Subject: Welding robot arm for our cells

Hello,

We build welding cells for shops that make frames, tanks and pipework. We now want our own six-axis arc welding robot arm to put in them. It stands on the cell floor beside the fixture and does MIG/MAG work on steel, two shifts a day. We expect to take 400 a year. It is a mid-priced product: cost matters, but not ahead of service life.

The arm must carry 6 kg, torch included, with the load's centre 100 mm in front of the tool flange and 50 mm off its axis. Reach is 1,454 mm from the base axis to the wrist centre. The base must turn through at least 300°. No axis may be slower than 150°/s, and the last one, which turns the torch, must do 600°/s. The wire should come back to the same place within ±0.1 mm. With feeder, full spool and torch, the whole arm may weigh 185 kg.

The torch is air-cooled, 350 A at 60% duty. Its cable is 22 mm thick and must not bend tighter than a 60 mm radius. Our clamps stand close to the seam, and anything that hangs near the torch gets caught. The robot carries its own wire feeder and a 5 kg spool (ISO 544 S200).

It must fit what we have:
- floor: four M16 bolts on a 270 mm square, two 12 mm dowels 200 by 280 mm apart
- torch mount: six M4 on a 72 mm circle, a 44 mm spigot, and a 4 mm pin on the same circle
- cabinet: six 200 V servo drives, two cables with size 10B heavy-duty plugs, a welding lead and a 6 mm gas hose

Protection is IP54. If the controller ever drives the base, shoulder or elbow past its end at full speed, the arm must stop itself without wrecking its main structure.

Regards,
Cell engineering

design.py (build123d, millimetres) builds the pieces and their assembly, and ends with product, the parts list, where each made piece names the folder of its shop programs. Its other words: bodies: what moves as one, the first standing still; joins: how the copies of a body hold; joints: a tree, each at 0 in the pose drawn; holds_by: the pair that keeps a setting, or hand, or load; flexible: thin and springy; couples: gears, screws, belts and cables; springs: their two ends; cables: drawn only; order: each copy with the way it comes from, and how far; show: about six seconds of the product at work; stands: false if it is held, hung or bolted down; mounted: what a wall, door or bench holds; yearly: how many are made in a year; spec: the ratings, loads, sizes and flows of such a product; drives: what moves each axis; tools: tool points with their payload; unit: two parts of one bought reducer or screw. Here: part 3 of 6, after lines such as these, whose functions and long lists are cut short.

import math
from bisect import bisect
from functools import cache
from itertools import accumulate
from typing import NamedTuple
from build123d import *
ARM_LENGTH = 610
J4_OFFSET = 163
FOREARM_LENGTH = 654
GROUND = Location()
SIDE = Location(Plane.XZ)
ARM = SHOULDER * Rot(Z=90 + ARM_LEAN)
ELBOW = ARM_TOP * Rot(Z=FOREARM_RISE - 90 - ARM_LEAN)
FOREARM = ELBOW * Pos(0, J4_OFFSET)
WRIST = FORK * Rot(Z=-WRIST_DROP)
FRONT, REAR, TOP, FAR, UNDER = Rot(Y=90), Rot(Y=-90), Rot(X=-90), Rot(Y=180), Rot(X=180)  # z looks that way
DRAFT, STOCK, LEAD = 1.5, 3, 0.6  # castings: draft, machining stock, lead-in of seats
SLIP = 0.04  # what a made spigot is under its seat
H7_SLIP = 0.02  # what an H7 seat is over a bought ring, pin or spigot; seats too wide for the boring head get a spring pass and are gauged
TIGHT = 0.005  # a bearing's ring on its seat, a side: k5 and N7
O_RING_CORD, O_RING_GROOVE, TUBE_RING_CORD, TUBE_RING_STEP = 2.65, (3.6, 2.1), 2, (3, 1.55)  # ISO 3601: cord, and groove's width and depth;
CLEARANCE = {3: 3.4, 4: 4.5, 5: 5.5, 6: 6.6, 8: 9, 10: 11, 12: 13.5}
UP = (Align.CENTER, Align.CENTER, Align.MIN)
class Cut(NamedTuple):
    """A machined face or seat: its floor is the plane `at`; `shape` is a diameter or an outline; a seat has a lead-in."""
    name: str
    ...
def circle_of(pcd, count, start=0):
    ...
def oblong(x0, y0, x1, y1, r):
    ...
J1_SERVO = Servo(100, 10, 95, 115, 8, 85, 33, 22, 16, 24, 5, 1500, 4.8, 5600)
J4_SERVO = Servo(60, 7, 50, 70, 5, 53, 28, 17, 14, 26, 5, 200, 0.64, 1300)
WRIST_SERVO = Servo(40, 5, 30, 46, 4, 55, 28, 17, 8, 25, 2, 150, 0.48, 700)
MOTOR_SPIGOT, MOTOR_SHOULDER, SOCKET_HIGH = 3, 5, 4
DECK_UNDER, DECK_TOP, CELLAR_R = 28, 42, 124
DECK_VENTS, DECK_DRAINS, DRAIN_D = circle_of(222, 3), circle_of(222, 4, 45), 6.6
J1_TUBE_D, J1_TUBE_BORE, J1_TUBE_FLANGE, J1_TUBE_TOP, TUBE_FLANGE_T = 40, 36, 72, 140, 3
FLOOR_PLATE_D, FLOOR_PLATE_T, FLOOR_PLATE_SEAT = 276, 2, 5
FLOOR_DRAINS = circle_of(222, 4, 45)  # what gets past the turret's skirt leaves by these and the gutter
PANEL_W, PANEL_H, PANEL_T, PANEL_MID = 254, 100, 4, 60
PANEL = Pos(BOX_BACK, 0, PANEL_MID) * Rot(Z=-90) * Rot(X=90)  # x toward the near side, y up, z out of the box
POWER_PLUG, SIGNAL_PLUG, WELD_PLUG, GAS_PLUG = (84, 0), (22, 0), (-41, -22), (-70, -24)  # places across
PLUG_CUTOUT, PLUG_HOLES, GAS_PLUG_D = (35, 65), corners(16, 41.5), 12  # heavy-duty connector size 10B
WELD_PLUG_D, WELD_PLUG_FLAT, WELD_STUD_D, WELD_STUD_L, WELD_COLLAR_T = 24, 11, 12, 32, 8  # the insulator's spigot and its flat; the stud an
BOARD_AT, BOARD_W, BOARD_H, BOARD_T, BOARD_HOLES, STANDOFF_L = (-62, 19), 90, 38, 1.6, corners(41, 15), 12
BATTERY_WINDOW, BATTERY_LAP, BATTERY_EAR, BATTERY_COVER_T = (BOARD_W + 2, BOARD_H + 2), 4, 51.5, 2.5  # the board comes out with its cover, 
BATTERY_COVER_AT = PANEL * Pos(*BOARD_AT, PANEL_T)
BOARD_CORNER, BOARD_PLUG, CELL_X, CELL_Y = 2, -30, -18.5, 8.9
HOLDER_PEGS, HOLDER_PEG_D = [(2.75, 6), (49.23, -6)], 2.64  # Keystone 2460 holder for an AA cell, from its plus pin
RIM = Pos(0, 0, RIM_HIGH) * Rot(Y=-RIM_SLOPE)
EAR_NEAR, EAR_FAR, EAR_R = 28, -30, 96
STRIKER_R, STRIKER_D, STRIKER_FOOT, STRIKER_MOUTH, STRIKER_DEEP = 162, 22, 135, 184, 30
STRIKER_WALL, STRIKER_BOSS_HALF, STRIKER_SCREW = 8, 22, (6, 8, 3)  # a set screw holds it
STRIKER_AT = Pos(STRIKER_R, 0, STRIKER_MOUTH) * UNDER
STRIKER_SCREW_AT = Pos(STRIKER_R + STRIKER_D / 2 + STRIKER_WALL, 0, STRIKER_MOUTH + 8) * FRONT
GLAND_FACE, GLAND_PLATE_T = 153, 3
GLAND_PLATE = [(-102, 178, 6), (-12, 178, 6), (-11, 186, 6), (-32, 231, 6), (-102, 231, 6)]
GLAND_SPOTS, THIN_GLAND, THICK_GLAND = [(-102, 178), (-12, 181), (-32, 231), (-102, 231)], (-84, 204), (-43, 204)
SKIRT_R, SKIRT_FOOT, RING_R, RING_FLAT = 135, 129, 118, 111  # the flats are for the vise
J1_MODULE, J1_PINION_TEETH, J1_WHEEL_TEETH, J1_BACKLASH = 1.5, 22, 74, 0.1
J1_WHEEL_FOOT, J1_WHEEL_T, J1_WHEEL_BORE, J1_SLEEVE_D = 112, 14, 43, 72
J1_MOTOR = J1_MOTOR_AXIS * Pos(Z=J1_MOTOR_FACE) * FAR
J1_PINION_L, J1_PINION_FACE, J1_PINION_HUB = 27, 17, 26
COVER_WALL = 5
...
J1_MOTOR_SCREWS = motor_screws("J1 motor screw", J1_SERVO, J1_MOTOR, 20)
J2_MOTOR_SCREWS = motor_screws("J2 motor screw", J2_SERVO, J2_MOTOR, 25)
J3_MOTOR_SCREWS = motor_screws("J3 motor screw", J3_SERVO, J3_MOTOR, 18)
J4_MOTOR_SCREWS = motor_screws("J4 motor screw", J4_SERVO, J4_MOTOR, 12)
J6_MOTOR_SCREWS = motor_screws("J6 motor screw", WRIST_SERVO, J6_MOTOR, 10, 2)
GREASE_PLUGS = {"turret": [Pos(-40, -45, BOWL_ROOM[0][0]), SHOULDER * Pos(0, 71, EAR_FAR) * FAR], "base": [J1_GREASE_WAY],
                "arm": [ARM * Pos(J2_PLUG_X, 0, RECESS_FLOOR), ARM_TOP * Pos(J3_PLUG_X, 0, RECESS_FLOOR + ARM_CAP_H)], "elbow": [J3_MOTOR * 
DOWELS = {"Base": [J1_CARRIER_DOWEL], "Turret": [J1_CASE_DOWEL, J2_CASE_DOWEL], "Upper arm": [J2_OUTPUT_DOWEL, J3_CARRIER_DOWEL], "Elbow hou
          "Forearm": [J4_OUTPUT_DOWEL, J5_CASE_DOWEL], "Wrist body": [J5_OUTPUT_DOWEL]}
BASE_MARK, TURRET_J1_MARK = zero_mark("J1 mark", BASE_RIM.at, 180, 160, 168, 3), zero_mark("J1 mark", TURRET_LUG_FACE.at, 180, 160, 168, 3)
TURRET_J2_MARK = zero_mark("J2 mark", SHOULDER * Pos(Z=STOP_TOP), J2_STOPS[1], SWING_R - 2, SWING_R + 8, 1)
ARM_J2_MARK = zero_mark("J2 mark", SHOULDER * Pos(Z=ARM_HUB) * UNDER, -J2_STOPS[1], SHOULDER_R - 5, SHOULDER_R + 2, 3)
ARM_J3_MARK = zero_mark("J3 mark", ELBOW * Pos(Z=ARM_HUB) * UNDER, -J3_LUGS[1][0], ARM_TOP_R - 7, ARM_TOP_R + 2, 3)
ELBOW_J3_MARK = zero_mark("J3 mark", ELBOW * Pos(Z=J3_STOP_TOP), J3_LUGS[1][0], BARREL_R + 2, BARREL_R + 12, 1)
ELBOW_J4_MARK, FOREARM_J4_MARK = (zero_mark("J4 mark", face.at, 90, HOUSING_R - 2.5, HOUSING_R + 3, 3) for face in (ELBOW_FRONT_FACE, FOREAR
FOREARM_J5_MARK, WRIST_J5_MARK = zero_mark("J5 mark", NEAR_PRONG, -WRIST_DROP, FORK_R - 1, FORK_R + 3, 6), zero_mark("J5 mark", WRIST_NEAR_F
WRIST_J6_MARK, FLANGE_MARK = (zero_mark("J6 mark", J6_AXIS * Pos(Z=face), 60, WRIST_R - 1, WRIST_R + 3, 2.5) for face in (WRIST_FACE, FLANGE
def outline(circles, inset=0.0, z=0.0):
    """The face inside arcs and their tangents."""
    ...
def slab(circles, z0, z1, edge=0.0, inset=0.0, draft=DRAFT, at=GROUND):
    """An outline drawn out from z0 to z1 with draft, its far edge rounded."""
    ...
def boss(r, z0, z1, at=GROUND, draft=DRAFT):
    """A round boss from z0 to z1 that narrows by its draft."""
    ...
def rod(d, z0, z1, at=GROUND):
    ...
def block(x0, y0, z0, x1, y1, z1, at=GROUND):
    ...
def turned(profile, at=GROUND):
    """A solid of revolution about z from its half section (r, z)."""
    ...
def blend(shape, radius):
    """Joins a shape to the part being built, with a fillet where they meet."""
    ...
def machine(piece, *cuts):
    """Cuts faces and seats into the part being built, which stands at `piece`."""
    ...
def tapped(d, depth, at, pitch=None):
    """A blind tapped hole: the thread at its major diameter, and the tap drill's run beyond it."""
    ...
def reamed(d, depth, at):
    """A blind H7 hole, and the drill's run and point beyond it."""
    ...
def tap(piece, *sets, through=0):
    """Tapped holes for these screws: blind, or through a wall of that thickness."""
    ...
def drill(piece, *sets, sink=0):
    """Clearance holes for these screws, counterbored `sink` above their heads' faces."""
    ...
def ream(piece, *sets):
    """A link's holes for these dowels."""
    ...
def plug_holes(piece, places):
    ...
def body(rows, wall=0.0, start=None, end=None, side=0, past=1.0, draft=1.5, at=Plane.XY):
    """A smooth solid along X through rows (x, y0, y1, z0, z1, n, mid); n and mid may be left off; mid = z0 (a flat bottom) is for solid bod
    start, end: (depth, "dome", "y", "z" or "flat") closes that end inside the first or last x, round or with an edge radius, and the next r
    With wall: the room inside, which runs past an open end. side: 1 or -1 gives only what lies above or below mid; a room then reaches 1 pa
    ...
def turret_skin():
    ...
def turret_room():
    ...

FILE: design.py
def make_turret():
    with BuildPart() as turret:
        add(turret_skin())
        add(turret_room(), mode=Mode.SUBTRACT)
        machine(GROUND, TURRET_SEAT_FACE, TURRET_GEAR_SEAT, TURRET_CEILING, TURRET_SEAL_SEAT, TURRET_TUBE_WAY, TURRET_MOTOR_FACE, TURRET_MOTOR_SEAT, TURRET_RING_SEAT, TURRET_PINION_WAY, TURRET_RIM)
        machine(GROUND, TURRET_J2_FACE, TURRET_J2_SEAT, TURRET_ZERO_FACE, TURRET_GLAND_FACE)
        machine(GROUND, TURRET_J2_MOTOR_FACE, TURRET_J2_MOTOR_SEAT, TURRET_J2_SEAL_SEAT, TURRET_J2_SHAFT_WAY, TURRET_SPOOL_FACE, TURRET_BUSH_SEAT)
        add(make_ring(2 * SKIRT_R, TURRET_SHOULDER.shape, TURRET_SHOULDER.depth).moved(TURRET_SHOULDER.at), mode=Mode.SUBTRACT)
        machine(GROUND, TURRET_LUG_FACE, TURRET_STRIKER_FACE, TURRET_J1_MARK, TURRET_J2_MARK)
        tap(GROUND, J1_CASE, J1_MOTOR_SCREWS, COVER_SCREWS, J2_CASE, J2_MOTOR_SCREWS, GLAND_PLATE_SCREWS, ZERO_SCREWS, SPOOL_BRACKET_SCREWS, J1_LEAD_SCREWS)
        add([reamed(STRIKER_D, STRIKER_DEEP, STRIKER_AT), rod(STRIKER_SCREW[0], -STRIKER_WALL - 2, 2, STRIKER_SCREW_AT)], mode=Mode.SUBTRACT)
        ream(GROUND, *DOWELS["Turret"])
        plug_holes(GROUND, GREASE_PLUGS["turret"])
    return turret.part


@cache
def arm_skin():
    with BuildPart() as skin:
        add(body(ARM_ROWS, start=(SHOULDER_R, "z"), end=(ARM_TOP_R, "z"), draft=3))
        add([boss(SHOULDER_R - 3, ARM_PARTING - 4, ARM_HUB - STOCK), boss(ARM_TOP_R - 4, ARM_PARTING - 4, ARM_HUB - STOCK, Pos(ARM_LENGTH, 0))])
        add([boss(r, ARM_PARTING - 4, ARM_HUB - STOCK, Pos(*p)) for r, p in ((J2_PIN_COLLAR / 2 + 2, J2_PIN), (12, STOP_PIN))])
        add([slab([(0, y * THIN_SADDLE / 2, 7.5) for y in (-1, 1)], -6, SADDLE_PAD_TOP - at.position.Z, at=at) for at in (ARM.inverse() * at for at in ARM_SADDLES)])
    return skin.part


@cache
def arm_room():
    with BuildPart() as room:
        for recess, clamp in ((SHOULDER_RECESS, LOW_CLAMP), (ELBOW_RECESS, HIGH_CLAMP)):
            add(slab(recess, 165, RECESS_FLOOR, inset=-1.5))
            add(slab(oblong(-CLAMP_L / 2, -CLAMP_W / 2, CLAMP_L / 2, CLAMP_W / 2, 12), -1, 2, draft=0, at=ARM.inverse() * clamp), mode=Mode.SUBTRACT)
        add([boss(ARM_CAP_D / 2, RECESS_FLOOR - 1, RECESS_FLOOR + 2, Pos(ARM_LENGTH, 0)), boss(9, RECESS_FLOOR - 1, RECESS_FLOOR + ARM_CAP_H, Pos(ARM_LENGTH + J3_PLUG_X, 0))], mode=Mode.SUBTRACT)
        add(body([(156, *ARM_ROWS[3][1:]), *ARM_ROWS[4:7], (472, *ARM_ROWS[7][1:])], ARM_WALL + 0.5))  # the tunnel for the harness
        add(boss(5.2, -5, 2, ARM.inverse() * ARM_EARTH_AT), mode=Mode.SUBTRACT)
    return room.part


def make_upper_arm():
    with BuildPart() as arm:
        add(arm_skin())
        add(arm_room(), mode=Mode.SUBTRACT)
        machine(ARM, *ARM_INNER_FACES, ARM_J2_SEAT, ARM_J3_SEAT, *ARM_CLUSTER_FACES, *ARM_CLAMP_FACES, *ARM_SADDLE_FACES, ARM_CAP_FACE, ARM_CAP_SEAT)
        with Locations((ARM_LENGTH, 0, RECESS_FLOOR)):
            Hole(ARM_KEY_WAY / 2, RECESS_FLOOR - ARM_HUB)  # the driver's way to the J3 input screw
        drill(ARM, J2_LARGE, J2_SMALL)
        machine(ARM, *ARM_GREASE_WAYS, ARM_PIN_SEAT, ARM_EARTH_FACE, ARM_J2_MARK, ARM_J3_MARK)
        add(make_ring(J3_RING_GROOVE[0] - J3_RING_GROOVE[1], sum(J3_RING_GROOVE), O_RING_GROOVE[1]).moved(Pos(ARM_LENGTH, 0, ARM_SEAT)), mode=Mode.SUBTRACT)
        add(reamed(STOP_PIN_HOLE, STOP_PIN_DEEP, ARM.inverse() * STOP_PIN_AT), mode=Mode.SUBTRACT)
        tap(ARM, J3_CARRIER, *CLAMP_SCREWS)
        tap(ARM, *THIN_SADDLE_SCREWS, ARM_EARTH_SCREW, through=12)
        ream(ARM, *DOWELS["Upper arm"])
        with Locations(*ARM_DRAINS):
            Cylinder(ARM_DRAIN_D / 2, 2 * ARM_WALL, align=UP, mode=Mode.SUBTRACT)
        plug_holes(ARM, GREASE_PLUGS["arm"])
    return arm.part


ALONG_J4 = ELBOW.inverse() * J4_AXIS


def j3_lug(angle, foot, head):
    """A lug whose tail falls from its head to the barrel; it stands clear of the reducer's flange."""
    with BuildPart() as lug:
        loft([outline(foot, -1), outline(foot, 0, BARREL_NEAR + STOCK), outline(head, 0, J3_STOP_TOP)], ruled=True)
        add(boss(J3_STOP_INSIDE, BARREL_NEAR + STOCK, J3_STOP_TOP + 1, draft=-DRAFT), mode=Mode.SUBTRACT)
    return Rot(Z=angle) * lug.part


@cache
def elbow_skin():
    with BuildPart() as skin:
        with BuildPart(mode=Mode.PRIVATE) as housing:
            add(slab(HOUSING, HOUSING_BACK - STOCK, HOUSING_FRONT, draft=0))
            split(bisect_by=Plane((0, 0, HOUSING_FRONT - 0.5), z_dir=(0.02, 0, 1)), keep=Keep.BOTTOM)
            fillet(housing.faces().sort_by(Axis.Z)[0].edges(), 6)
            add(rod(2 * HOUSING_R, J4_SEAT, HOUSING_FRONT + STOCK))
        add(ALONG_J4 * housing.part)
        blend([slab(oblong(x - 8, J4_OFFSET + 20, x + 8, TOP_BOSS_HIGH, 2.5), 0, z, edge=1, inset=-0.5) for x in TOP_BOSSES for z in (46, -6)], 2)
        blend(slab(NECK, 0, NECK_HALF, edge=6) + slab(NECK, 0, 2 - NECK_HALF, edge=6), 5)
        add(slab(NECK_DISH, NECK_HALF + 1, NECK_HALF - 4, draft=30, inset=-2), mode=Mode.SUBTRACT)
        add([boss(BARREL_R + 1, 0, z) for z in (BARREL_NEAR + STOCK, BARREL_FAR - STOCK)])
        add([slab(BRACKET_LUG, 0, z, edge=e) for z, e in ((BARREL_NEAR + STOCK, 0), (-14, 3))])
        add([slab(pad, 0, z, inset=-1) for pad in BRACKET_PADS for z in (NECK_HALF - 2, 4 - NECK_HALF)])
        add([j3_lug(*lug) for lug in (*J3_LUGS, J3_TOP_STOP)])
        add(slab(HATCH, HATCH_FACE + 20, HATCH_FACE - STOCK, at=Pos(0, J4_OFFSET)))
        add(slab(NECK_BOSS, 10, 56, edge=8))
        add([slab(SIDE_COVER, 0, SIDE_FACE + STOCK, inset=-3), slab(REAR_GLAND_PAD, 20, SIDE_FACE - 9, edge=2)])
    return skin.part


@cache
def elbow_room():
    with BuildPart() as room:
        add(slab(HOUSING, HOUSING_BACK - 10, J4_WALL_BACK - STOCK, inset=HOUSING_RIM, draft=0, at=ALONG_J4))  # the belt room
        add(turned([(0, J4_WALL_BACK - 5), (29.5, J4_WALL_BACK - 5), (29.5, J4_WALL_FRONT), (54, J4_WALL_FRONT), (54, 186), (46, 194), (46, J4_SEAT - 15), (41, J4_SEAT - 15),
                    (41, J4_SEAT + STOCK), (52.5, J4_SEAT + STOCK), (52.5, HOUSING_FRONT + 10), (0, HOUSING_FRONT + 10)], ALONG_J4))
        add(slab(oblong(J4_SPAN - 35, -33, J4_SPAN + 37, 33, 5), J4_WALL_BACK - 5, J4_WALL_FRONT + 2, draft=0, at=ALONG_J4))  # the J4 motor's window and room
        add(slab(oblong(62, -50, 134, 50, 14), J4_WALL_FRONT, HOUSING_FRONT - 8, draft=0, at=ALONG_J4))
        add(slab(HATCH_OPENING, HATCH_FACE + 20, HATCH_FACE - 10, draft=0, at=Pos(0, J4_OFFSET)))
        add(slab(oblong(20, -47, 90, 47, 10), J4_WALL_FRONT, 186, draft=0, at=ALONG_J4))
        add(slab(SIDE_COVER, 40, SIDE_FACE + 10, inset=SIDE_RIM, draft=0))
        add(slab(oblong(J4_WALL_FRONT + 1, 105, 185, 197, 14), 10, 45, draft=0))
        add(slab(oblong(108, J4_OFFSET - 16, 140, J4_OFFSET + 16, 5), 41, 56, draft=0))  # the wrist leads' way into the belt room
        add(rod(2 * EYE_THREAD, -EYE_DEEP - 8, 0, ELBOW.inverse() * LIFTING_EYE), mode=Mode.SUBTRACT)
        add(slab(NECK_ROOM, -21, 19, draft=0) - rod(J4_BEARING[1] + 2 * J4_SEAT_WALL, J4_WALL_BACK - STOCK, J4_WALL_FRONT, ALONG_J4))  # the J4 bearing's seat stays closed all round
        add(rod(J3_LEAD_HOLE_D, -40, 0, Pos(*J3_LEAD_HOLE)))
        add(turned([(0, BARREL_FAR - 10), (16, BARREL_FAR - 10), (16, -10), (54, -10), (57, -7), (57, BARREL_NEAR + 10), (0, BARREL_NEAR + 10)]))  # the J3 grease room
    return room.part

def make_elbow_housing():
    with BuildPart() as elbow:
        add(elbow_skin())
        add(elbow_room(), mode=Mode.SUBTRACT)
        machine(ELBOW, ELBOW_J3_FACE, ELBOW_LUG_FACE, ELBOW_J3_SEAT, ELBOW_SIDE_FACE, ELBOW_MOTOR_FACE, ELBOW_MOTOR_SEAT, ELBOW_SEAL_SEAT, ELBOW_SHAFT_WAY, ELBOW_BUSH_SEAT)
        machine(ELBOW, ELBOW_FRONT_FACE, ELBOW_J4_FLANGE_ROOM, ELBOW_J4_SEAT, ELBOW_BEARING_SEAT, ELBOW_BACK_FACE, ELBOW_LEDGE, ELBOW_GLAND_FACE, ELBOW_PAD_FACE)
        machine(ELBOW, ELBOW_PULLEY_WAY, ELBOW_RING_GROOVE, ELBOW_HATCH_FACE, ELBOW_EYE_SEAT, ELBOW_J3_MARK, ELBOW_J4_MARK)
        add(tapped(EYE_THREAD, EYE_DEEP, ELBOW.inverse() * LIFTING_EYE), mode=Mode.SUBTRACT)
        drill(ELBOW, J3_CASE, sink=24)
        tap(ELBOW, J3_MOTOR_SCREWS, SIDE_COVER_SCREWS, REAR_COVER_SCREWS, J4_CASE, BRACKET_SCREWS, VALVE_SCREWS, LEAD_SADDLE_SCREWS, HATCH_SCREWS)
        add([tapped(TOP_THREAD, TOP_THREAD_DEEP, ELBOW.inverse() * at) for at in TOP_THREADS], mode=Mode.SUBTRACT)
        ream(ELBOW, *DOWELS["Elbow housing"])
        tap(ELBOW, J4_PLATE_SCREWS, through=J4_WALL_FRONT - J4_WALL_BACK + 1)
        for at in REAR_GLANDS:  # M16 x 1.5
            add([rod(16, -12, 1, ELBOW.inverse() * at), rod(14.5, -REAR_GLAND_DEEP, 0, ELBOW.inverse() * at)], mode=Mode.SUBTRACT)
        plug_holes(ELBOW, GREASE_PLUGS["elbow"])
    return elbow.part


@cache
def forearm_skin():
    with BuildPart() as skin:
        add([slab(FOREARM_BODY, 0, side * (FOREARM_HALF + STOCK), inset=-0.5) for side in (1, -1)])
        blend(body(FOREARM_ROOT), 5)
        blend([slab(BRIDGE_BOSS, 0, side * 22, edge=1) for side in (1, -1)], 2)
    return skin.part


@cache
def forearm_room():
    with BuildPart() as room:
        add([slab(shape, -CHANNEL_HALF, CHANNEL_HALF, draft=0) for shape in (CHANNEL, PLUG_ROOM)])
        add([slab(CABLE_TROUGH, 0, side * TROUGH_HALF, edge=8) for side in (1, -1)])
        add(turned([(0, ROOT_BACK - 12), (19, ROOT_BACK - 12), (19, ROOT_INNER + STOCK), (42, ROOT_INNER + STOCK), (46, ROOT_INNER + 8), (39, 285), (39, 320), (0, 320)], FRONT))
        add([slab(PARTITION, -FOREARM_HALF, FOREARM_HALF, draft=0), slab(LINER_PAD, LINER_SEAT - 4, LINER_SEAT + STOCK, draft=0, at=FRONT)], mode=Mode.SUBTRACT)
        add(slab(BULKHEAD_WINDOW, BULKHEAD_BACK - 8, LINER_SEAT + 2 * STOCK, draft=0, at=FRONT))
    return room.part


def make_forearm():
    with BuildPart() as forearm:
        add(forearm_skin())
        add(forearm_room(), mode=Mode.SUBTRACT)
        machine(FOREARM, *FOREARM_SIDES, *FOREARM_BORES, *FOREARM_WINDOWS, FOREARM_ROOT_FACE, FOREARM_J4_SEAT, FOREARM_TUBE_SEAT, FOREARM_CABLE_WAY, FOREARM_BOLT_FACE)
        machine(FOREARM, *FOREARM_PLUG_WINDOWS, FOREARM_LINER_FACE, FOREARM_J4_MARK, FOREARM_J5_MARK)
        add([rod(ACCESS_PLUG[0], STEP_BACK - STEP_FRONT - 1, 1, FOREARM.inverse() * at) for at in ACCESS_PLUGS], mode=Mode.SUBTRACT)
        ream(FOREARM, *DOWELS["Forearm"])
        drill(FOREARM, J4_OUTPUT)
        tap(FOREARM, *PRONG_SCREWS, *FOREARM_COVER_SCREWS, LINER_SCREWS)
        tap(FOREARM, *WRIST_PLATE_SCREWS, through=FOREARM_HALF - CHANNEL_HALF + 1)
    return forearm.part


@cache
def wrist_skin():
    with BuildPart() as skin:
        add(turned([(0, WRIST_BACK - 2), (33, WRIST_BACK - 2), (WRIST_R, WRIST_BACK + 10), (WRIST_R, WRIST_FACE + STOCK), (0, WRIST_FACE + STOCK)], FRONT))
        add(slab(NEAR_CHEEK, 0, TRUNNION_FOOT + 2))
        add(slab(FAR_CHEEK, 0, J5_FACE - 4))
    return skin.part


@cache
def wrist_room():
    with BuildPart() as room:
        add(block(-40, -50, STOCK - WRIST_GAP, WRIST_BACK - 2.5, 50, WRIST_GAP - STOCK))
        add(turned([(0, 0), (20, 0), (20, J6_GEAR_BACK + 2), (30.5, J6_GEAR_BACK + 2), (30.5, WRIST_FACE + 10), (0, WRIST_FACE + 10)], FRONT))
    return room.part


def make_wrist_body():
    with BuildPart() as wrist:
        add(wrist_skin())
        add(wrist_room(), mode=Mode.SUBTRACT)
        machine(WRIST, WRIST_FRONT, WRIST_GEAR_ROOM, WRIST_SEAL_SEAT, WRIST_CABLE_WAY, WRIST_CHANNEL, WRIST_CAP_SEAT, WRIST_LAY_SEAT, WRIST_PINION_ROOM, WRIST_PINION_DRILL)
        machine(WRIST, WRIST_NEAR_FACE, WRIST_TRUNNION_SEAT, WRIST_FAR_FACE, WRIST_J5_SEAT, WRIST_CLIP_GROOVE, WRIST_J5_MARK, WRIST_J6_MARK)
        ream(WRIST, *DOWELS["Wrist body"])
        drill(WRIST, J5_OUTPUT)
        tap(WRIST, J6_RING)
        add([rod(CLEARANCE[4] - 0.3, WRIST_GAP - 1, TRUNNION_FOOT, Pos(*p)) for p in J5_OUTPUT.spots], mode=Mode.SUBTRACT)
        tap(WRIST, TRUNNION_SCREWS)
    return wrist.part


def dome(r, z0, z1):
    with BuildPart() as part:
        add(boss(r, z0, z1, Pos(*COVER_DOME_AT), 3))
        fillet(part.edges().sort_by(Axis.Z)[-1], r - 37)
    return part.part


def scallops(r, z0):
    """Round each screw of the dust cover, open outward and widening upward."""
    return [slab([(0, 0, r), (40, 0, r + 12)], z0, 70, draft=-2.5, at=Pos(*p) * Rot(Z=turn)) for p, turn in zip(COVER_SPOTS, COVER_SCALLOPS)]


@cache
def dust_cover_skin():
    with BuildPart() as skin:
        add(body([(*r[:6], -STOCK) for r in DUST_COVER], side=1, draft=4))
        for x, side in ((COVER_FRONT - 0.1, -1), (DUST_COVER[0][0] + 0.1, 1)):
            split(bisect_by=Plane((x, 0, -STOCK), z_dir=(side, 0, -0.03)))
        blend(dome(COVER_DOME_R, 30, COVER_DOME_H), 3)
        add(scallops(7, COVER_SEAT + 2), mode=Mode.SUBTRACT)
    return skin.part


@cache
def dust_cover_room():
    with BuildPart() as room:
        add(body([(*r[:6], -STOCK - 1) for r in DUST_COVER_ROOM], side=1, draft=4))
        for x, side in ((COVER_FRONT - COVER_WALL - 0.1, -1), (DUST_COVER_ROOM[0][0] + 0.1, 1)):
            split(bisect_by=Plane((x, 0, -STOCK), z_dir=(side, 0, -0.04)))
        add(dome(COVER_DOME_R - COVER_WALL, 20, COVER_DOME_H - COVER_WALL))
        add(scallops(7 + COVER_WALL - 0.5, -STOCK - 2), mode=Mode.SUBTRACT)
    return room.part


def make_dust_cover():
    with BuildPart() as cover:
        add(dust_cover_skin())
        add(dust_cover_room(), mode=Mode.SUBTRACT)
        machine(RIM, DUST_COVER_RIM)
        drill(RIM, COVER_SCREWS, sink=STOCK)
    return cover.part


@cache
def side_cover_skin():
    with BuildPart() as skin:
        add(slab(SIDE_COVER, -STOCK, SIDE_COVER_H, edge=13, draft=4, inset=-0.5))
        with BuildPart(mode=Mode.PRIVATE) as spout:
            add(slab([(0, 0, SPOUT_D / 2), (3 - SPOUT_D / 2 - 0.5, -SPOUT_HIGH - 10, 3), (SPOUT_D / 2 + 0.5 - 3, -SPOUT_HIGH - 10, 3)], STOCK, -SPOUT_L, edge=2.5, draft=0))
            split(bisect_by=Plane((0, -SPOUT_HIGH - STOCK, 0), z_dir=(0, 1, 0)))
            split(bisect_by=Plane((0, -SPOUT_HIGH, STOCK), z_dir=(0, 0.03, 1)), keep=Keep.BOTTOM)
            split(bisect_by=Plane((0, 8, 6 - SPOUT_L), z_dir=(0, -1, 0.5)))
        add((ELBOW * Pos(Z=SIDE_FACE)).inverse() * SPOUT * spout.part)
    return skin.part


@cache
def side_cover_room():
    return slab(SIDE_COVER, -STOCK - 1, SIDE_COVER_H - COVER_WALL, edge=6, draft=4, inset=SIDE_RIM - 1)


SIDE_COVER_AT = ELBOW * Pos(Z=SIDE_FACE)
SIDE_COVER_FACE = Cut("rim", SIDE_COVER_AT * FAR, oblong(-220, 70, -90, 222, 11), STOCK + 1)
SPOUT_FACE = Cut("spout face", SPOUT, 52, STOCK + 1)
SPOUT_BORE = Cut("spout bore", SPOUT * Pos(Z=-38), THICK_LINE + 1, 38)
SPOUT_SEAL_SEAT = Cut("gland seat", SPOUT * Pos(Z=-SPOUT_GLAND_L - SPOUT_SEAL_L), SPOUT_SEAL_D, SPOUT_GLAND_L + SPOUT_SEAL_L)


def make_side_cover():
    with BuildPart() as cover:
        add(side_cover_skin())
        add(side_cover_room(), mode=Mode.SUBTRACT)
        machine(SIDE_COVER_AT, SIDE_COVER_FACE, SPOUT_FACE, SPOUT_BORE, SPOUT_SEAL_SEAT)
        add(rod(SPOUT_GLAND[0], -SPOUT_GLAND_L - 2 * SPOUT_GLAND[1], 1, SIDE_COVER_AT.inverse() * SPOUT), mode=Mode.SUBTRACT)
        drill(SIDE_COVER_AT, SIDE_COVER_SCREWS, sink=SIDE_COVER_H)
    return cover.part


@cache
def forearm_cover_skin(side):
    with BuildPart() as skin:
        add(slab(FOREARM_COVER, -STOCK, COVER_H, edge=4))
        if side < 0:
            mirror(about=Plane.XZ, mode=Mode.REPLACE)
    return skin.part


def forearm_cover_room(side):
    with BuildPart() as room:
        add(slab(FOREARM_COVER, -STOCK, COVER_H - 4.5, edge=3, inset=COVER_WALL))
        add([boss(COVER_BOSS_R + 0.4, COVER_H, -STOCK - 1, Pos(*p), 1) for p in FOREARM_COVER_SPOTS], mode=Mode.SUBTRACT)
        if side < 0:
            mirror(about=Plane.XZ, mode=Mode.REPLACE)
    return room.part


COVER_PLACES = {1: FOREARM * Pos(Z=FOREARM_HALF), -1: FOREARM * Pos(Z=-FOREARM_HALF) * UNDER}
COVER_RIM = Cut("rim", UNDER, oblong(240, -78, 714, 78, 11), STOCK + 1)
COVER_RELIEF = Cut("room for the J5 flange", Pos(FOREARM_LENGTH, 0, J5_FLANGE_T + 4) * UNDER, J5_FLANGE_D + 2, J5_FLANGE_T + 4)  # it trims the boss at the tip


def make_forearm_cover(side):
    with BuildPart() as cover:
        add(forearm_cover_skin(side))
        add(forearm_cover_room(side), mode=Mode.SUBTRACT)
        machine(GROUND, COVER_RIM, COVER_RELIEF)
        drill(COVER_PLACES[side], FOREARM_COVER_SCREWS[side < 0], sink=COVER_SINK + 1)
    return cover.part


def make_near_cover():
    return make_forearm_cover(1)


def make_far_cover():
    return make_forearm_cover(-1)


# ---------------------------------------------------------------- turned pieces: half sections (r, z), the outside first
def chamfered(profile, size=0.5):
    """A half section with its outside corners broken; the section runs anticlockwise."""
    out = []
    for before, point, after in zip(profile[-1:] + profile[:-1], profile, profile[1:] + profile[:1]):
        a, b = Vector(point) - Vector(before), Vector(after) - Vector(point)
        if a.cross(b).Z > 0.99 * a.length * b.length and point[0] > 0 and min(a.length, b.length) > 2.4 * size:
            out += [tuple(Vector(point) + way)[:2] for way in (-a.normalized() * size, b.normalized() * size)]
        else:
            out.append(point)
    return out


def tube_section(d, bore, flange, length):
    """A guide tube; the O-ring in its flange's step seals against the reducer and keeps the tube from turning."""
    rim, step, floor = flange / 2 - SLIP, flange / 2 - TUBE_RING_STEP[0], TUBE_FLANGE_T - TUBE_RING_STEP[1]
    return chamfered([(bore / 2, 0), (rim, 0), (rim, floor), (step, floor), (step, TUBE_FLANGE_T), (d / 2, TUBE_FLANGE_T), (d / 2, length), (bore / 2, length)], 0.4)


def tip_r(module, teeth, shift=0):
    return module * (teeth / 2 + 1 + shift)


def pulley_r(teeth, pitch):
    return round(teeth * pitch / math.tau - GROOVES[pitch][2], 2)


J1_TUBE = tube_section(J1_TUBE_D, J1_TUBE_BORE, J1_TUBE_FLANGE, J1_TUBE_TOP - DECK_TOP + TUBE_FLANGE_T)
J4_TUBE = tube_section(J4_TUBE_D, J4_TUBE_BORE, J4_TUBE_FLANGE, J4_FACE + TUBE_FLANGE_T - J4_TUBE_BACK)
J1_WHEEL_R, J1_PINION_R = tip_r(J1_MODULE, J1_WHEEL_TEETH), tip_r(J1_MODULE, J1_PINION_TEETH)
J1_WHEEL = chamfered([(J1_WHEEL_BORE / 2, 2), (J1_SLEEVE_D / 2, 2), (J1_SLEEVE_D / 2, 0), (J1_WHEEL_R, 0), (J1_WHEEL_R, J1_WHEEL_T), (J1_WHEEL_BORE / 2, J1_WHEEL_T)])
J1_PINION_WEB, J1_WASHER_D = J1_SERVO.reach - MOTOR_SHOULDER + 0.2, 20
J1_PINION = chamfered([(J1_SERVO.shaft / 2, 0), (J1_PINION_HUB / 2, 0), (J1_PINION_HUB / 2, J1_PINION_L - J1_PINION_FACE), (J1_PINION_R, J1_PINION_L - J1_PINION_FACE), (J1_PINION_R, J1_PINION_L),
                       (J1_WASHER_D / 2 + 1, J1_PINION_L), (J1_WASHER_D / 2 + 1, J1_PINION_WEB), (J1_SERVO.shaft / 2, J1_PINION_WEB)])
J1_KEYWAY = J1_SERVO.shaft / 2 + 2.3  # DIN 6885, from the axis
J4_PULLEY_R, J4_SHAFT_BORE = pulley_r(J4_LARGE, J4_PITCH), J4_TUBE_D + 2

J4_SHAFT_SECTION = chamfered([(J4_SHAFT_BORE / 2, J4_SHAFT_END), (J4_PULLEY_R, J4_SHAFT_END), (J4_PULLEY_R, J4_BEARING_AT - 2), (J4_BEARING[0] / 2 + TIGHT, J4_BEARING_AT - 1),
                              (J4_BEARING[0] / 2 + TIGHT, J4_BEARING_AT + J4_BEARING[2]), (26.5, J4_BEARING_AT + J4_BEARING[2]), (26.5, J4_INPUT_END - J4_SHAFT_FLANGE_T),
                              (37, J4_INPUT_END - J4_SHAFT_FLANGE_T), (37, J4_INPUT_END + 2), (J4_INPUT_D / 2, J4_INPUT_END + 2), (J4_INPUT_D / 2, J4_INPUT_END), (J4_SHAFT_BORE / 2, J4_INPUT_END)])
J4_GUARD = chamfered([(J4_TUBE_BORE / 2, GUARD_BACK + 2.5), (J4_TUBE_BORE / 2 + 0.7, GUARD_BACK + 0.7), (J4_TUBE_BORE / 2 + 2.5, GUARD_BACK), (24, GUARD_BACK), (24, GUARD_FRONT - GUARD_T), (GUARD_R, GUARD_FRONT - GUARD_T),
                      (GUARD_R, GUARD_FRONT), (J4_TUBE_D / 2, GUARD_FRONT), (J4_TUBE_D / 2, J4_TUBE_BACK), (J4_TUBE_BORE / 2, J4_TUBE_BACK)], 0.4)
STRIKER = chamfered([(0, -STRIKER_DEEP), ((STRIKER_D - SLIP) / 2, -STRIKER_DEEP), ((STRIKER_D - SLIP) / 2, STRIKER_MOUTH - STRIKER_FOOT), (0, STRIKER_MOUTH - STRIKER_FOOT)], 1)
J2_STRIKER = chamfered([(0, -J2_PIN_DEEP), ((J2_PIN_SHANK + J2_PIN_PRESS) / 2, -J2_PIN_DEEP), ((J2_PIN_SHANK + J2_PIN_PRESS) / 2, 0), (J2_PIN_COLLAR / 2, 0), (J2_PIN_COLLAR / 2, J2_PIN_COLLAR_T),
                        (J2_PIN_D / 2, J2_PIN_COLLAR_T), (J2_PIN_D / 2, J2_PIN_L), (0, J2_PIN_L)], LEAD)
TRUNNION_BACK, TRUNNION_CLIP = TRUNNION_FOOT - 3, TRUNNION_BEARING + SMALL_BEARING[2]
TRUNNION_END, TRUNNION_JOURNAL_R, NEEDLE_SEAT_R = TRUNNION_CLIP + 4, FORK_BEARING[0] / 2 + TIGHT, NEEDLE_BEARING_OD / 2 - TIGHT
TRUNNION_STEP, TRUNNION_LAND_R, TRUNNION_LEAD = CARRIER_FOOT + FORK_BEARING[2] + 0.5, J5_SEAL[0] / 2, (0.7, 1.2)  # the seal's land, and its lead-in of 30 degrees
TRUNNION = chamfered([(NEEDLE_SEAT_R, TRUNNION_BACK), ((TRUNNION_PILOT - SLIP) / 2, TRUNNION_BACK), ((TRUNNION_PILOT - SLIP) / 2, TRUNNION_FOOT), (TRUNNION_D / 2, TRUNNION_FOOT),
                      (TRUNNION_D / 2, TRUNNION_FOOT + TRUNNION_T), (16.5, TRUNNION_FOOT + TRUNNION_T), (16.5, CARRIER_FOOT), (TRUNNION_JOURNAL_R, CARRIER_FOOT),
                      (TRUNNION_JOURNAL_R, TRUNNION_STEP), (TRUNNION_LAND_R, TRUNNION_STEP), (TRUNNION_LAND_R, TRUNNION_END - TRUNNION_LEAD[1]), (TRUNNION_LAND_R - TRUNNION_LEAD[0], TRUNNION_END),
                      (SMALL_BEARING[1] / 2, TRUNNION_END), (SMALL_BEARING[1] / 2, TRUNNION_BEARING), (NEEDLE_SEAT_R, TRUNNION_BEARING)], 0.4)
CARRIER_BACK, CARRIER_BORE_R = CARRIER_FOOT - FOREARM_HALF, (FORK_BEARING[1] + H7_SLIP) / 2
CARRIER_LIP = CARRIER_BACK + FORK_BEARING[2] + WAVE_HIGH
CARRIER_TOP, CARRIER_BOSS_R = CARRIER_LIP + J5_SEAL[2], 22
CARRIER = chamfered([(CARRIER_BORE_R, CARRIER_BACK), ((J5_BODY_D - SLIP) / 2, CARRIER_BACK), ((J5_BODY_D - SLIP) / 2, 0), (J5_FLANGE_D / 2, 0), (J5_FLANGE_D / 2, J5_FLANGE_T),
                     (CARRIER_BOSS_R, J5_FLANGE_T), (CARRIER_BOSS_R, CARRIER_TOP), (J5_SEAL[1] / 2, CARRIER_TOP), (J5_SEAL[1] / 2, CARRIER_LIP), (CARRIER_BORE_R, CARRIER_LIP)])
J6_PINION_R, J6_WHEEL_R, LAY_FLAT = tip_r(J6_MODULE, J6_PINION_TEETH, J6_SHIFT), tip_r(J6_MODULE, J6_WHEEL_TEETH, -J6_SHIFT), 3.25
LAY_JOURNAL_R, LAY_RACE_R = SMALL_BEARING[0] / 2 + 0.003, NEEDLE_BEARING_BORE / 2 - 0.003  # k5 and h5
LAY_SHAFT = chamfered([(0, LAY_TIP), (LAY_JOURNAL_R, LAY_TIP), (LAY_JOURNAL_R, LAY_SHOULDER), (LAY_RACE_R, LAY_SHOULDER), (LAY_RACE_R, J6_GEAR_BACK), (J6_PINION_R, J6_GEAR_BACK), (J6_PINION_R, LAY_END), (0, LAY_END)], 0.3)
J6_PILOT_R, FLANGE_PILOT_R = (J6_BEARING_BORE - J6_PILOT_SLIP) / 2, (J6_BEARING_BORE - SLIP) / 2
J6_WHEEL = chamfered([(WRIST_BORE / 2, J6_SEAL_AT + 0.5), (J6_SEAL[0] / 2, J6_SEAL_AT + 0.5), (J6_SEAL[0] / 2, J6_GEAR_BACK - 0.5), (J6_SEAL[0] / 2 + 0.5, J6_GEAR_BACK), (J6_WHEEL_R, J6_GEAR_BACK), (J6_WHEEL_R, J6_GEAR_BACK + J6_GEAR_T),
                      (30.5, J6_GEAR_BACK + J6_GEAR_T), (30.5, WRIST_FACE), (J6_PILOT_R, WRIST_FACE), (J6_PILOT_R, WRIST_FACE + 2), (WRIST_BORE / 2, WRIST_FACE + 2)], 0.4)
FLANGE_FOOT = FLANGE_BACK + 0.5
TOOL_FLANGE = chamfered([(WRIST_BORE / 2, FLANGE_FOOT - 2), (FLANGE_PILOT_R, FLANGE_FOOT - 2), (FLANGE_PILOT_R, FLANGE_FOOT), (FLANGE_D / 2, FLANGE_FOOT), (FLANGE_D / 2, FLANGE_FACE), (WRIST_BORE / 2, FLANGE_FACE)], 0.4)
SPOOL_HUB = chamfered([(0, BACK_PLATE_T), (HUB_FLANGE / 2, BACK_PLATE_T), (HUB_FLANGE / 2, FELT_AT), (HUB_D / 2, FELT_AT), (HUB_D / 2, HUB_L), (0, HUB_L)], 1)
SPOOL_CARRIER = chamfered([(HUB_D / 2 + 0.12, FELT_AT + FELT_T), (SPOOL_CARRIER_FLANGE / 2, FELT_AT + FELT_T), (SPOOL_CARRIER_FLANGE / 2, SPOOL_FOOT), (SPOOL_CARRIER_D / 2, SPOOL_FOOT),
                           (SPOOL_CARRIER_D / 2, SPOOL_CARRIER_END), (HUB_D / 2 + 0.12, SPOOL_CARRIER_END)], 1)


def involute_gaps(module, teeth, shift, backlash):
    """The points of one tooth gap of a 20 degree gear, about x, from the root to beyond the tips."""
    pitch, pressure = module * teeth / 2, math.radians(20)
    base, root, tip = pitch * math.cos(pressure), pitch - module * (1.25 - shift), pitch + module * (1.15 + shift)
    half = (math.pi * module / 2 - 2 * shift * module * math.tan(pressure) + backlash) / (2 * pitch) - (math.tan(pressure) - pressure)
    first, last = (math.tan(math.acos(base / r)) for r in (max(base, root + 0.2 * module), tip))
    flank = [(base * math.hypot(1, roll), half + roll - math.atan(roll)) for roll in (first + (last - first) * k / 4 for k in range(5))]
    return [(r * math.cos(a), r * math.sin(a)) for r, a in [(root, 0.85 * flank[0][1]), *flank]]


def gap_face(points):
    upper, lower = [Vector(x, y) for x, y in points], [Vector(x, -y) for x, y in points]
    lines = [(lower[0], upper[0]), (upper[0], upper[1]), (lower[1], lower[0])]
    arcs = [upper[1:4], upper[3:], (upper[5], Vector(upper[5].length, 0), lower[5]), lower[3:], lower[1:4]]
    return Face(Wire([*(Edge.make_line(*line) for line in lines), *(Edge.make_three_point_arc(*arc) for arc in arcs)]))


def cut_teeth(module, teeth, z0, z1, shift=0.0, backlash=J1_BACKLASH):
    """Hobs the part being built, with a tooth on x."""
    gap = Solid.extrude(Pos(Z=z0) * gap_face(involute_gaps(module, teeth, shift, backlash)), (0, 0, z1 - z0))
    add([Rot(Z=360 * (k + 0.5) / teeth) * gap for k in range(teeth)], mode=Mode.SUBTRACT)


def cut_grooves(teeth, pitch, z0, z1):
    """Cuts HTD grooves into the part being built, with a groove on x."""
    (width, depth, _), r = GROOVES[pitch], pulley_r(teeth, pitch)
    groove = slab([(r - depth + width / 2, 0, width / 2), (r + 2, 0, width / 2)], z0, z1, draft=0)
    add([Rot(Z=360 * k / teeth) * groove for k in range(teeth)], mode=Mode.SUBTRACT)


J1_TUBE_AT, J4_TUBE_AT = Pos(Z=DECK_TOP - TUBE_FLANGE_T), J4_AXIS * Pos(Z=J4_FACE + TUBE_FLANGE_T) * UNDER
J1_WHEEL_AT, J1_ROTOR = Pos(Z=J1_WHEEL_FOOT), J1_MOTOR * Rot(Z=-90)
LAY_SHAFT_AT = LAY_AXIS * Rot(Z=180 / J6_PINION_TEETH)


def make_j1_guide_tube():
    with BuildPart() as tube:
        add(turned(J1_TUBE))
    return tube.part


def make_j4_guide_tube():
    with BuildPart() as tube:
        add(turned(J4_TUBE))
    return tube.part


def make_j4_lead_guard():
    with BuildPart() as guard:
        add(turned(J4_GUARD))
        with Locations(*[(x, y, GUARD_FRONT) for x, y in GUARD_PIN_HOLES]):
            Hole(GUARD_PIN_D / 2, GUARD_T)
    return guard.part


def make_torch_cable_liner():
    with BuildPart() as liner:
        with BuildSketch(Plane.XY.offset(LINER_BACK)):
            Circle(LINER_D / 2)
            Circle(LINER_D / 2 - LINER_WALL, mode=Mode.SUBTRACT)
        extrude(amount=LINER_FRONT - LINER_BACK)
    return liner.part


def make_j1_stop_pin():
    with BuildPart() as pin:
        add(turned(STRIKER))
    return pin.part


def make_j2_stop_pin():
    with BuildPart() as pin:
        add(turned(J2_STRIKER))
        fillet(pin.edges().filter_by(GeomType.CIRCLE).filter_by_position(Axis.Z, J2_PIN_COLLAR_T, J2_PIN_COLLAR_T + LEAD).sort_by(SortBy.RADIUS)[0], J2_PIN_ROOT)
    return pin.part


def make_j1_centre_wheel():
    with BuildPart() as wheel:
        add(turned(J1_WHEEL))
        drill(J1_WHEEL_AT, J1_WHEEL_SCREWS, sink=J1_WHEEL_T)
        cut_teeth(J1_MODULE, J1_WHEEL_TEETH, 0, J1_WHEEL_T)
    return wheel.part


def make_j1_pinion():
    with BuildPart() as pinion:
        add(turned(J1_PINION))
        with Locations((J1_KEYWAY / 2, 0, 0)):
            Box(J1_KEYWAY, J1_SERVO.key, J1_PINION_L, align=UP, mode=Mode.SUBTRACT)
        cut_teeth(J1_MODULE, J1_PINION_TEETH, J1_PINION_L - J1_PINION_FACE, J1_PINION_L)
    return pinion.part


def make_j4_pulley_shaft():
    with BuildPart() as shaft:
        add(turned(J4_SHAFT_SECTION))
        cut_grooves(J4_LARGE, J4_PITCH, J4_SHAFT_END, J4_SHAFT_END + J4_SHAFT_TEETH)
        add(make_ring(J4_CLIP_GROOVE[0], J4_BEARING[1], J4_CLIP_GROOVE[1]).moved(Pos(Z=J4_BEARING_AT - J4_CLIP_GROOVE[1])), mode=Mode.SUBTRACT)
        drill(J4_SHAFT, J4_INPUT)
    return shaft.part


def make_trunnion():
    with BuildPart() as trunnion:
        add(turned(TRUNNION))
        with Locations((0, 0, TRUNNION_CLIP)):
            Cylinder(CLIP_GROOVE[0] / 2, CLIP_GROOVE[1], align=UP, mode=Mode.SUBTRACT)
        drill(WRIST, TRUNNION_SCREWS)
    return trunnion.part


def make_bearing_carrier():
    with BuildPart() as carrier:
        add(turned(CARRIER))
        drill(NEAR_PRONG, PRONG_SCREWS[0])
    return carrier.part


def make_j6_pinion_shaft():
    with BuildPart() as shaft:
        add(turned(LAY_SHAFT))
        add([block(LAY_FLAT, -5, 0, 5, 5, LAY_BEARING, Rot(Z=turn)) for turn in (0, 180)], mode=Mode.SUBTRACT)  # the flats that the bevel wheel drives
        tap(LAY_SHAFT_AT, BEVEL_SCREW)
        cut_teeth(J6_MODULE, J6_PINION_TEETH, J6_GEAR_BACK, LAY_END, J6_SHIFT, J6_BACKLASH)
    return shaft.part


def make_j6_wheel():
    with BuildPart() as wheel:
        add(turned(J6_WHEEL))
        tap(J6_AXIS, FLANGE_SCREWS, through=WRIST_FACE - J6_GEAR_BACK)
        cut_teeth(J6_MODULE, J6_WHEEL_TEETH, J6_GEAR_BACK, J6_GEAR_BACK + J6_GEAR_T, -J6_SHIFT, J6_BACKLASH)
    return wheel.part


def make_tool_flange():
    with BuildPart() as flange:
        add(turned(TOOL_FLANGE))
        drill(J6_AXIS, FLANGE_SCREWS, sink=4)
        machine(J6_AXIS, FLANGE_MARK)
        tap(J6_AXIS, TORCH_SCREWS, through=FLANGE_FACE - FLANGE_FOOT)
        with Locations((*TORCH_DOWEL, FLANGE_FACE)):
            Hole(TORCH_DOWEL_D / 2, FLANGE_FACE - FLANGE_FOOT)
    return flange.part


def make_spool_hub():
    with BuildPart() as hub:
        add(turned(SPOOL_HUB))
        tap(SPOOL_AXIS, HUB_SCREWS, through=HUB_FLANGE_T)
        tap(SPOOL_AXIS, SPOOL_KNOB)
    return hub.part


def make_spool_carrier():
    with BuildPart() as carrier:
        add(turned(SPOOL_CARRIER))
        tap(SPOOL_AXIS, DRIVE_SCREW, through=SPOOL_CARRIER_T)
    return carrier.part


def make_brake_spring():
    with BuildPart() as spring:
        Cylinder(SPRING_D / 2, SPRING_FITTED, align=UP)
        Hole(SPRING_D / 2 - SPRING_WIRE)
    return spring.part


SPOOL_COVER_AT, SPOOL_COVER_BEND = SPOOL_AXIS * Pos(Z=HUB_L + SPOOL_COVER_T) * FAR, 12
WIRE_HOLE_D, WIRE_HOLE = 20, (131, HUB_L + SPOOL_COVER_T - SPOOL_FOOT - SPOOL_W / 2)  # the wire's way out, in line with the spool's middle and the conduit: angle, depth
COVER_NOTCH_CUT = Cut("notch", SPOOL_COVER_AT * Pos(0, COVER_PIN_R, SPOOL_COVER_H - COVER_NOTCH), oblong(-COVER_PIN_D / 2 - 0.25, -8, COVER_PIN_D / 2 + 0.25, 8, 2), COVER_NOTCH)


def make_spool_cover():
    with BuildPart() as cover:
        Cylinder(SPOOL_COVER_R, SPOOL_COVER_H, align=UP)
        fillet(cover.edges().sort_by(Axis.Z)[0], SPOOL_COVER_BEND + SPOOL_COVER_T)
        offset(amount=-SPOOL_COVER_T, openings=cover.faces().sort_by(Axis.Z)[-1])
        Cylinder(CLEARANCE[10] / 2, SPOOL_COVER_T, align=UP, mode=Mode.SUBTRACT)
        add(rod(WIRE_HOLE_D, 0, SPOOL_COVER_R + 1, Rot(Z=WIRE_HOLE[0]) * Pos(Z=WIRE_HOLE[1]) * FRONT), mode=Mode.SUBTRACT)
        machine(SPOOL_COVER_AT, COVER_NOTCH_CUT)
    return cover.part


# ---------------------------------------------------------------- plates and brackets
FLOOR_PLATE_AT, GLAND_PLATE_AT, ZERO_PLATE_AT = Pos(Z=FLOOR_PLATE_SEAT) * UNDER, SIDE * Pos(Z=GLAND_FACE), SIDE * Pos(Z=EAR_NEAR)
REAR_COVER_AT, GROMMET_HOLE, STANDOFF_D, THIN_GLAND_D, COUPLING_D = J4_AXIS * Pos(Z=HOUSING_BACK - REAR_COVER_T), 35, 4.2, 25, 16


def make_floor_plate():
    with BuildPart() as plate:
        Cylinder(FLOOR_PLATE_D / 2, FLOOR_PLATE_T, align=UP)
        drill(FLOOR_PLATE_AT, FLOOR_PLATE_SCREWS)
        with Locations(*FLOOR_DRAINS):
            Hole(DRAIN_D / 2)
    return plate.part


def keyed_circle(play):
    """The section of the welding socket's spigot."""
    with BuildSketch() as sketch:
        Circle(WELD_PLUG_D / 2 + play)
        split(bisect_by=Plane.YZ.offset(WELD_PLUG_FLAT + play), keep=Keep.BOTTOM)
    return sketch.sketch


def make_connector_plate():
    with BuildPart() as plate:
        with BuildSketch():
            RectangleRounded(PANEL_W, PANEL_H, 4)
            with Locations(POWER_PLUG, SIGNAL_PLUG):
                RectangleRounded(*PLUG_CUTOUT, 2, mode=Mode.SUBTRACT)
            with Locations(WELD_PLUG):
                add(keyed_circle(0.25), mode=Mode.SUBTRACT)
            with Locations(GAS_PLUG):
                Circle(GAS_PLUG_D / 2 + 0.25, mode=Mode.SUBTRACT)
            with Locations(BOARD_AT):
                RectangleRounded(*BATTERY_WINDOW, BOARD_CORNER + 1, mode=Mode.SUBTRACT)
        extrude(amount=PANEL_T)
        drill(PANEL, PANEL_SCREWS)
        tap(PANEL, PLUG_SCREWS, BATTERY_SCREWS, through=PANEL_T)
    return plate.part


def make_battery_cover():
    with BuildPart() as cover:
        with BuildSketch():
            RectangleRounded(*(size + 2 * BATTERY_LAP for size in BATTERY_WINDOW), BOARD_CORNER + 1 + BATTERY_LAP)
            SlotCenterToCenter(2 * BATTERY_EAR, 11)
            with Locations(*BOARD_HOLES):
                Circle(STANDOFF_D / 2, mode=Mode.SUBTRACT)
        extrude(amount=BATTERY_COVER_T)
        drill(BATTERY_COVER_AT, BATTERY_SCREWS)
    return cover.part


def make_liner_plate():
    with BuildPart() as plate:
        extrude(outline(oblong(-44, FLOOR_UNDER + 1, 44, 42, 5)), LINER_PLATE_T, dir=(0, 0, 1))
        Hole(LINER_D / 2 + 0.1)
        drill(LINER_PLATE_AT, LINER_SCREWS)
    return plate.part


def make_gland_plate():
    with BuildPart() as plate:
        extrude(outline(GLAND_PLATE), GLAND_PLATE_T, dir=(0, 0, 1))
        with Locations(THIN_GLAND):
            Hole(THIN_GLAND_D / 2 + 0.25)
        with Locations(THICK_GLAND):
            Hole(THICK_LINE / 2 + 3)
        drill(GLAND_PLATE_AT, GLAND_PLATE_SCREWS)
        tap(GLAND_PLATE_AT, THICK_GLAND_SCREWS, through=GLAND_PLATE_T)
    return plate.part


def make_zero_plate():
    with BuildPart() as plate:
        extrude(outline(ZERO_PLATE), ZERO_PLATE_T, dir=(0, 0, 1))
        drill(ZERO_PLATE_AT, ZERO_SCREWS)
    return plate.part


def make_clamp_plate():  # flat, as the brake can't put so short a joggle in this plate
    with BuildPart() as plate:
        extrude(outline(CLAMP_PLATE), CLAMP_T)
        drill(LOW_CLAMP, CLAMP_SCREWS[0])
        tap(LOW_CLAMP, THICK_SADDLE_SCREWS[0], through=CLAMP_T)
    return plate.part

def make_rear_cover():
    with BuildPart() as cover:
        extrude(outline(HOUSING, REAR_COVER_INSET), REAR_COVER_T, dir=(0, 0, 1))
        Hole(GROMMET_HOLE / 2)
        drill(REAR_COVER_AT, REAR_COVER_SCREWS)
    return cover.part


def make_hatch_cover():
    with BuildPart() as cover:
        extrude(outline(HATCH, 1), HATCH_T, dir=(0, 0, 1))
        drill(HATCH_AT, HATCH_SCREWS)
    return cover.part


def make_j4_motor_plate():
    with BuildPart() as plate:
        with BuildSketch():
            RectangleRounded(89, 60, 9)
            Circle(J4_SERVO.spigot / 2 + 0.25, mode=Mode.SUBTRACT)
            with Locations(*J4_PLATE_SCREWS.spots):
                SlotCenterToCenter(2 * PLATE_SLIDE, CLEARANCE[4], rotation=90, mode=Mode.SUBTRACT)
        extrude(amount=MOTOR_PLATE_T)
        tap(J4_MOTOR, J4_MOTOR_SCREWS, through=MOTOR_PLATE_T)
    return plate.part


def make_wrist_motor_plate():
    with BuildPart() as plate:
        with BuildSketch():
            add(outline([(-33, -10.5, 7), (-8, -15, 6), (25, -16, 5), (37, 0, 6), (25, 16, 5), (-8, 15, 6), (-33, 10.5, 7)]))
            Circle(WRIST_SERVO.spigot / 2 + 0.25, mode=Mode.SUBTRACT)
            with Locations(*WRIST_PLATE_SPOTS):
                SlotCenterToCenter(2 * PLATE_SLIDE, CLEARANCE[4], mode=Mode.SUBTRACT)
        extrude(amount=MOTOR_PLATE_T)
        tap(J6_MOTOR, J6_MOTOR_SCREWS, through=MOTOR_PLATE_T)
    return plate.part


def make_bevel_shim():
    with BuildPart() as shim:
        Cylinder(TRUNNION_D / 2, SHIM_T, align=UP)
        Hole(TRUNNION_PILOT / 2 + 0.5)
        with Locations(*TRUNNION_SCREWS.spots):
            Hole(CLEARANCE[5] / 2)
    return shim.part


def make_hub_plate():
    with BuildPart() as plate:
        extrude(outline([(*p, 10) for p in circle_of(84, 3, 60)]), HUB_PLATE_T, dir=(0, 0, 1))
        drill(SPOOL_MOUNT, HUB_SCREWS)
    return plate.part


def make_spool_back_plate():
    with BuildPart() as plate:
        with BuildSketch():
            Circle(BACK_PLATE_D / 2)
            SlotCenterPoint((0, COVER_PIN_R - 15), (0, COVER_PIN_R), 3 * COVER_PIN_D)
            with Locations((0, COVER_PIN_R)):
                Circle(COVER_PIN_HOLE / 2, mode=Mode.SUBTRACT)
        extrude(amount=BACK_PLATE_T)
        drill(SPOOL_AXIS, HUB_SCREWS)
    return plate.part


def bend(x0, x1, top, near, t, r):
    """A square bend along X: its web lies behind Z = near, its flange under Y = top."""
    at = Pos(0, top - t - r, near - t - r)
    with BuildPart() as part:
        add(rod(2 * (r + t), x0, x1, at * FRONT))
        add(rod(2 * r, x0, x1, at * FRONT), mode=Mode.SUBTRACT)
        add(block(x0, 0, 0, x1, r + t, r + t, at), mode=Mode.INTERSECT)
    return part.part


BRACKET_NEAR, BRACKET_WEB_TOP = BARREL_NEAR + BRACKET_T, BRACKET_PAD_TOP - BRACKET_BEND


def make_feeder_bracket():
    with BuildPart() as bracket:
        with BuildSketch(Plane.XY.offset(BARREL_NEAR)):
            with BuildLine():
                Polyline((-105, -9), (-76, -9), (-76, 63), (-86, 63), (-86, 70), (-70, 70), (BRACKET_FRONT, BRACKET_WEB_TOP - 6), (BRACKET_FRONT, BRACKET_WEB_TOP), (BRACKET_BACK, BRACKET_WEB_TOP), (BRACKET_BACK, 49))
                RadiusArc((BRACKET_BACK, 49), (-105, -9), 62)
            make_face()
            for x, y, d in BRACKET_HOLES:
                with Locations((x, y)):
                    Circle(d / 2, mode=Mode.SUBTRACT)
        extrude(amount=BRACKET_T)
        add(bend(BRACKET_BACK, BRACKET_FRONT, FEEDER_FOOT, BRACKET_NEAR, BRACKET_T, BRACKET_BEND))
        add(block(BRACKET_BACK, BRACKET_PAD_TOP, BRACKET_WIDE, BRACKET_FRONT, FEEDER_FOOT, BARREL_NEAR - BRACKET_BEND))
        add(block(BRACKET_FRONT, BRACKET_PAD_TOP, -BRACKET_TONGUE[1], BRACKET_TONGUE[0], FEEDER_FOOT, BRACKET_TONGUE[1]))
        drill(ELBOW, BRACKET_SCREWS, VALVE_SCREWS, FEEDER_SCREWS)
    return bracket.part


SPOOL_BRACKET_FOOT = 176  # its lower edge is level at this height


def make_spool_bracket():
    half, web_top, slope = SPOOL_BRACKET_W / 2, SPOOL_BRACKET_TOP - 2 * SPOOL_T, math.tan(math.radians(SPOOL_TILT))
    foot = (SPOOL_BRACKET_FOOT - SPOOL_MOUNT.position.Z) / math.cos(math.radians(SPOOL_TILT))
    with BuildPart() as bracket:
        with BuildSketch():
            Polygon((-half, foot + half * slope), (half, foot - half * slope), (half, web_top), (SPOOL_ARM, web_top), (SPOOL_ARM, SPOOL_BRACKET_TOP - SPOOL_ARM_H), (-half, SPOOL_BRACKET_TOP - SPOOL_ARM_H), align=None)
        extrude(amount=-SPOOL_T)
        add(bend(SPOOL_ARM, half, SPOOL_BRACKET_TOP, 0, SPOOL_T, SPOOL_T))
        add(block(SPOOL_ARM, SPOOL_BRACKET_TOP - SPOOL_T, -SPOOL_ROOF, half, SPOOL_BRACKET_TOP, -2 * SPOOL_T))
        drill(SPOOL_MOUNT, SPOOL_BRACKET_SCREWS, HUB_SCREWS)
        add(rod(COUPLING_D + 0.5, -SPOOL_T, 0, SPOOL_MOUNT.inverse() * COUPLING), mode=Mode.SUBTRACT)
    return bracket.part


def make_battery_board():  # keeps the encoders' turn counts while the cabinet is off
    with BuildPart() as board:
        with BuildSketch():
            RectangleRounded(BOARD_W, BOARD_H, BOARD_CORNER)
            with Locations(*BOARD_HOLES):
                Circle(1.6, mode=Mode.SUBTRACT)
            with Locations((CELL_X, CELL_Y), (CELL_X, -CELL_Y)), Locations(*HOLDER_PEGS):
                Circle(HOLDER_PEG_D / 2, mode=Mode.SUBTRACT)
        extrude(amount=BOARD_T)
    return board.part
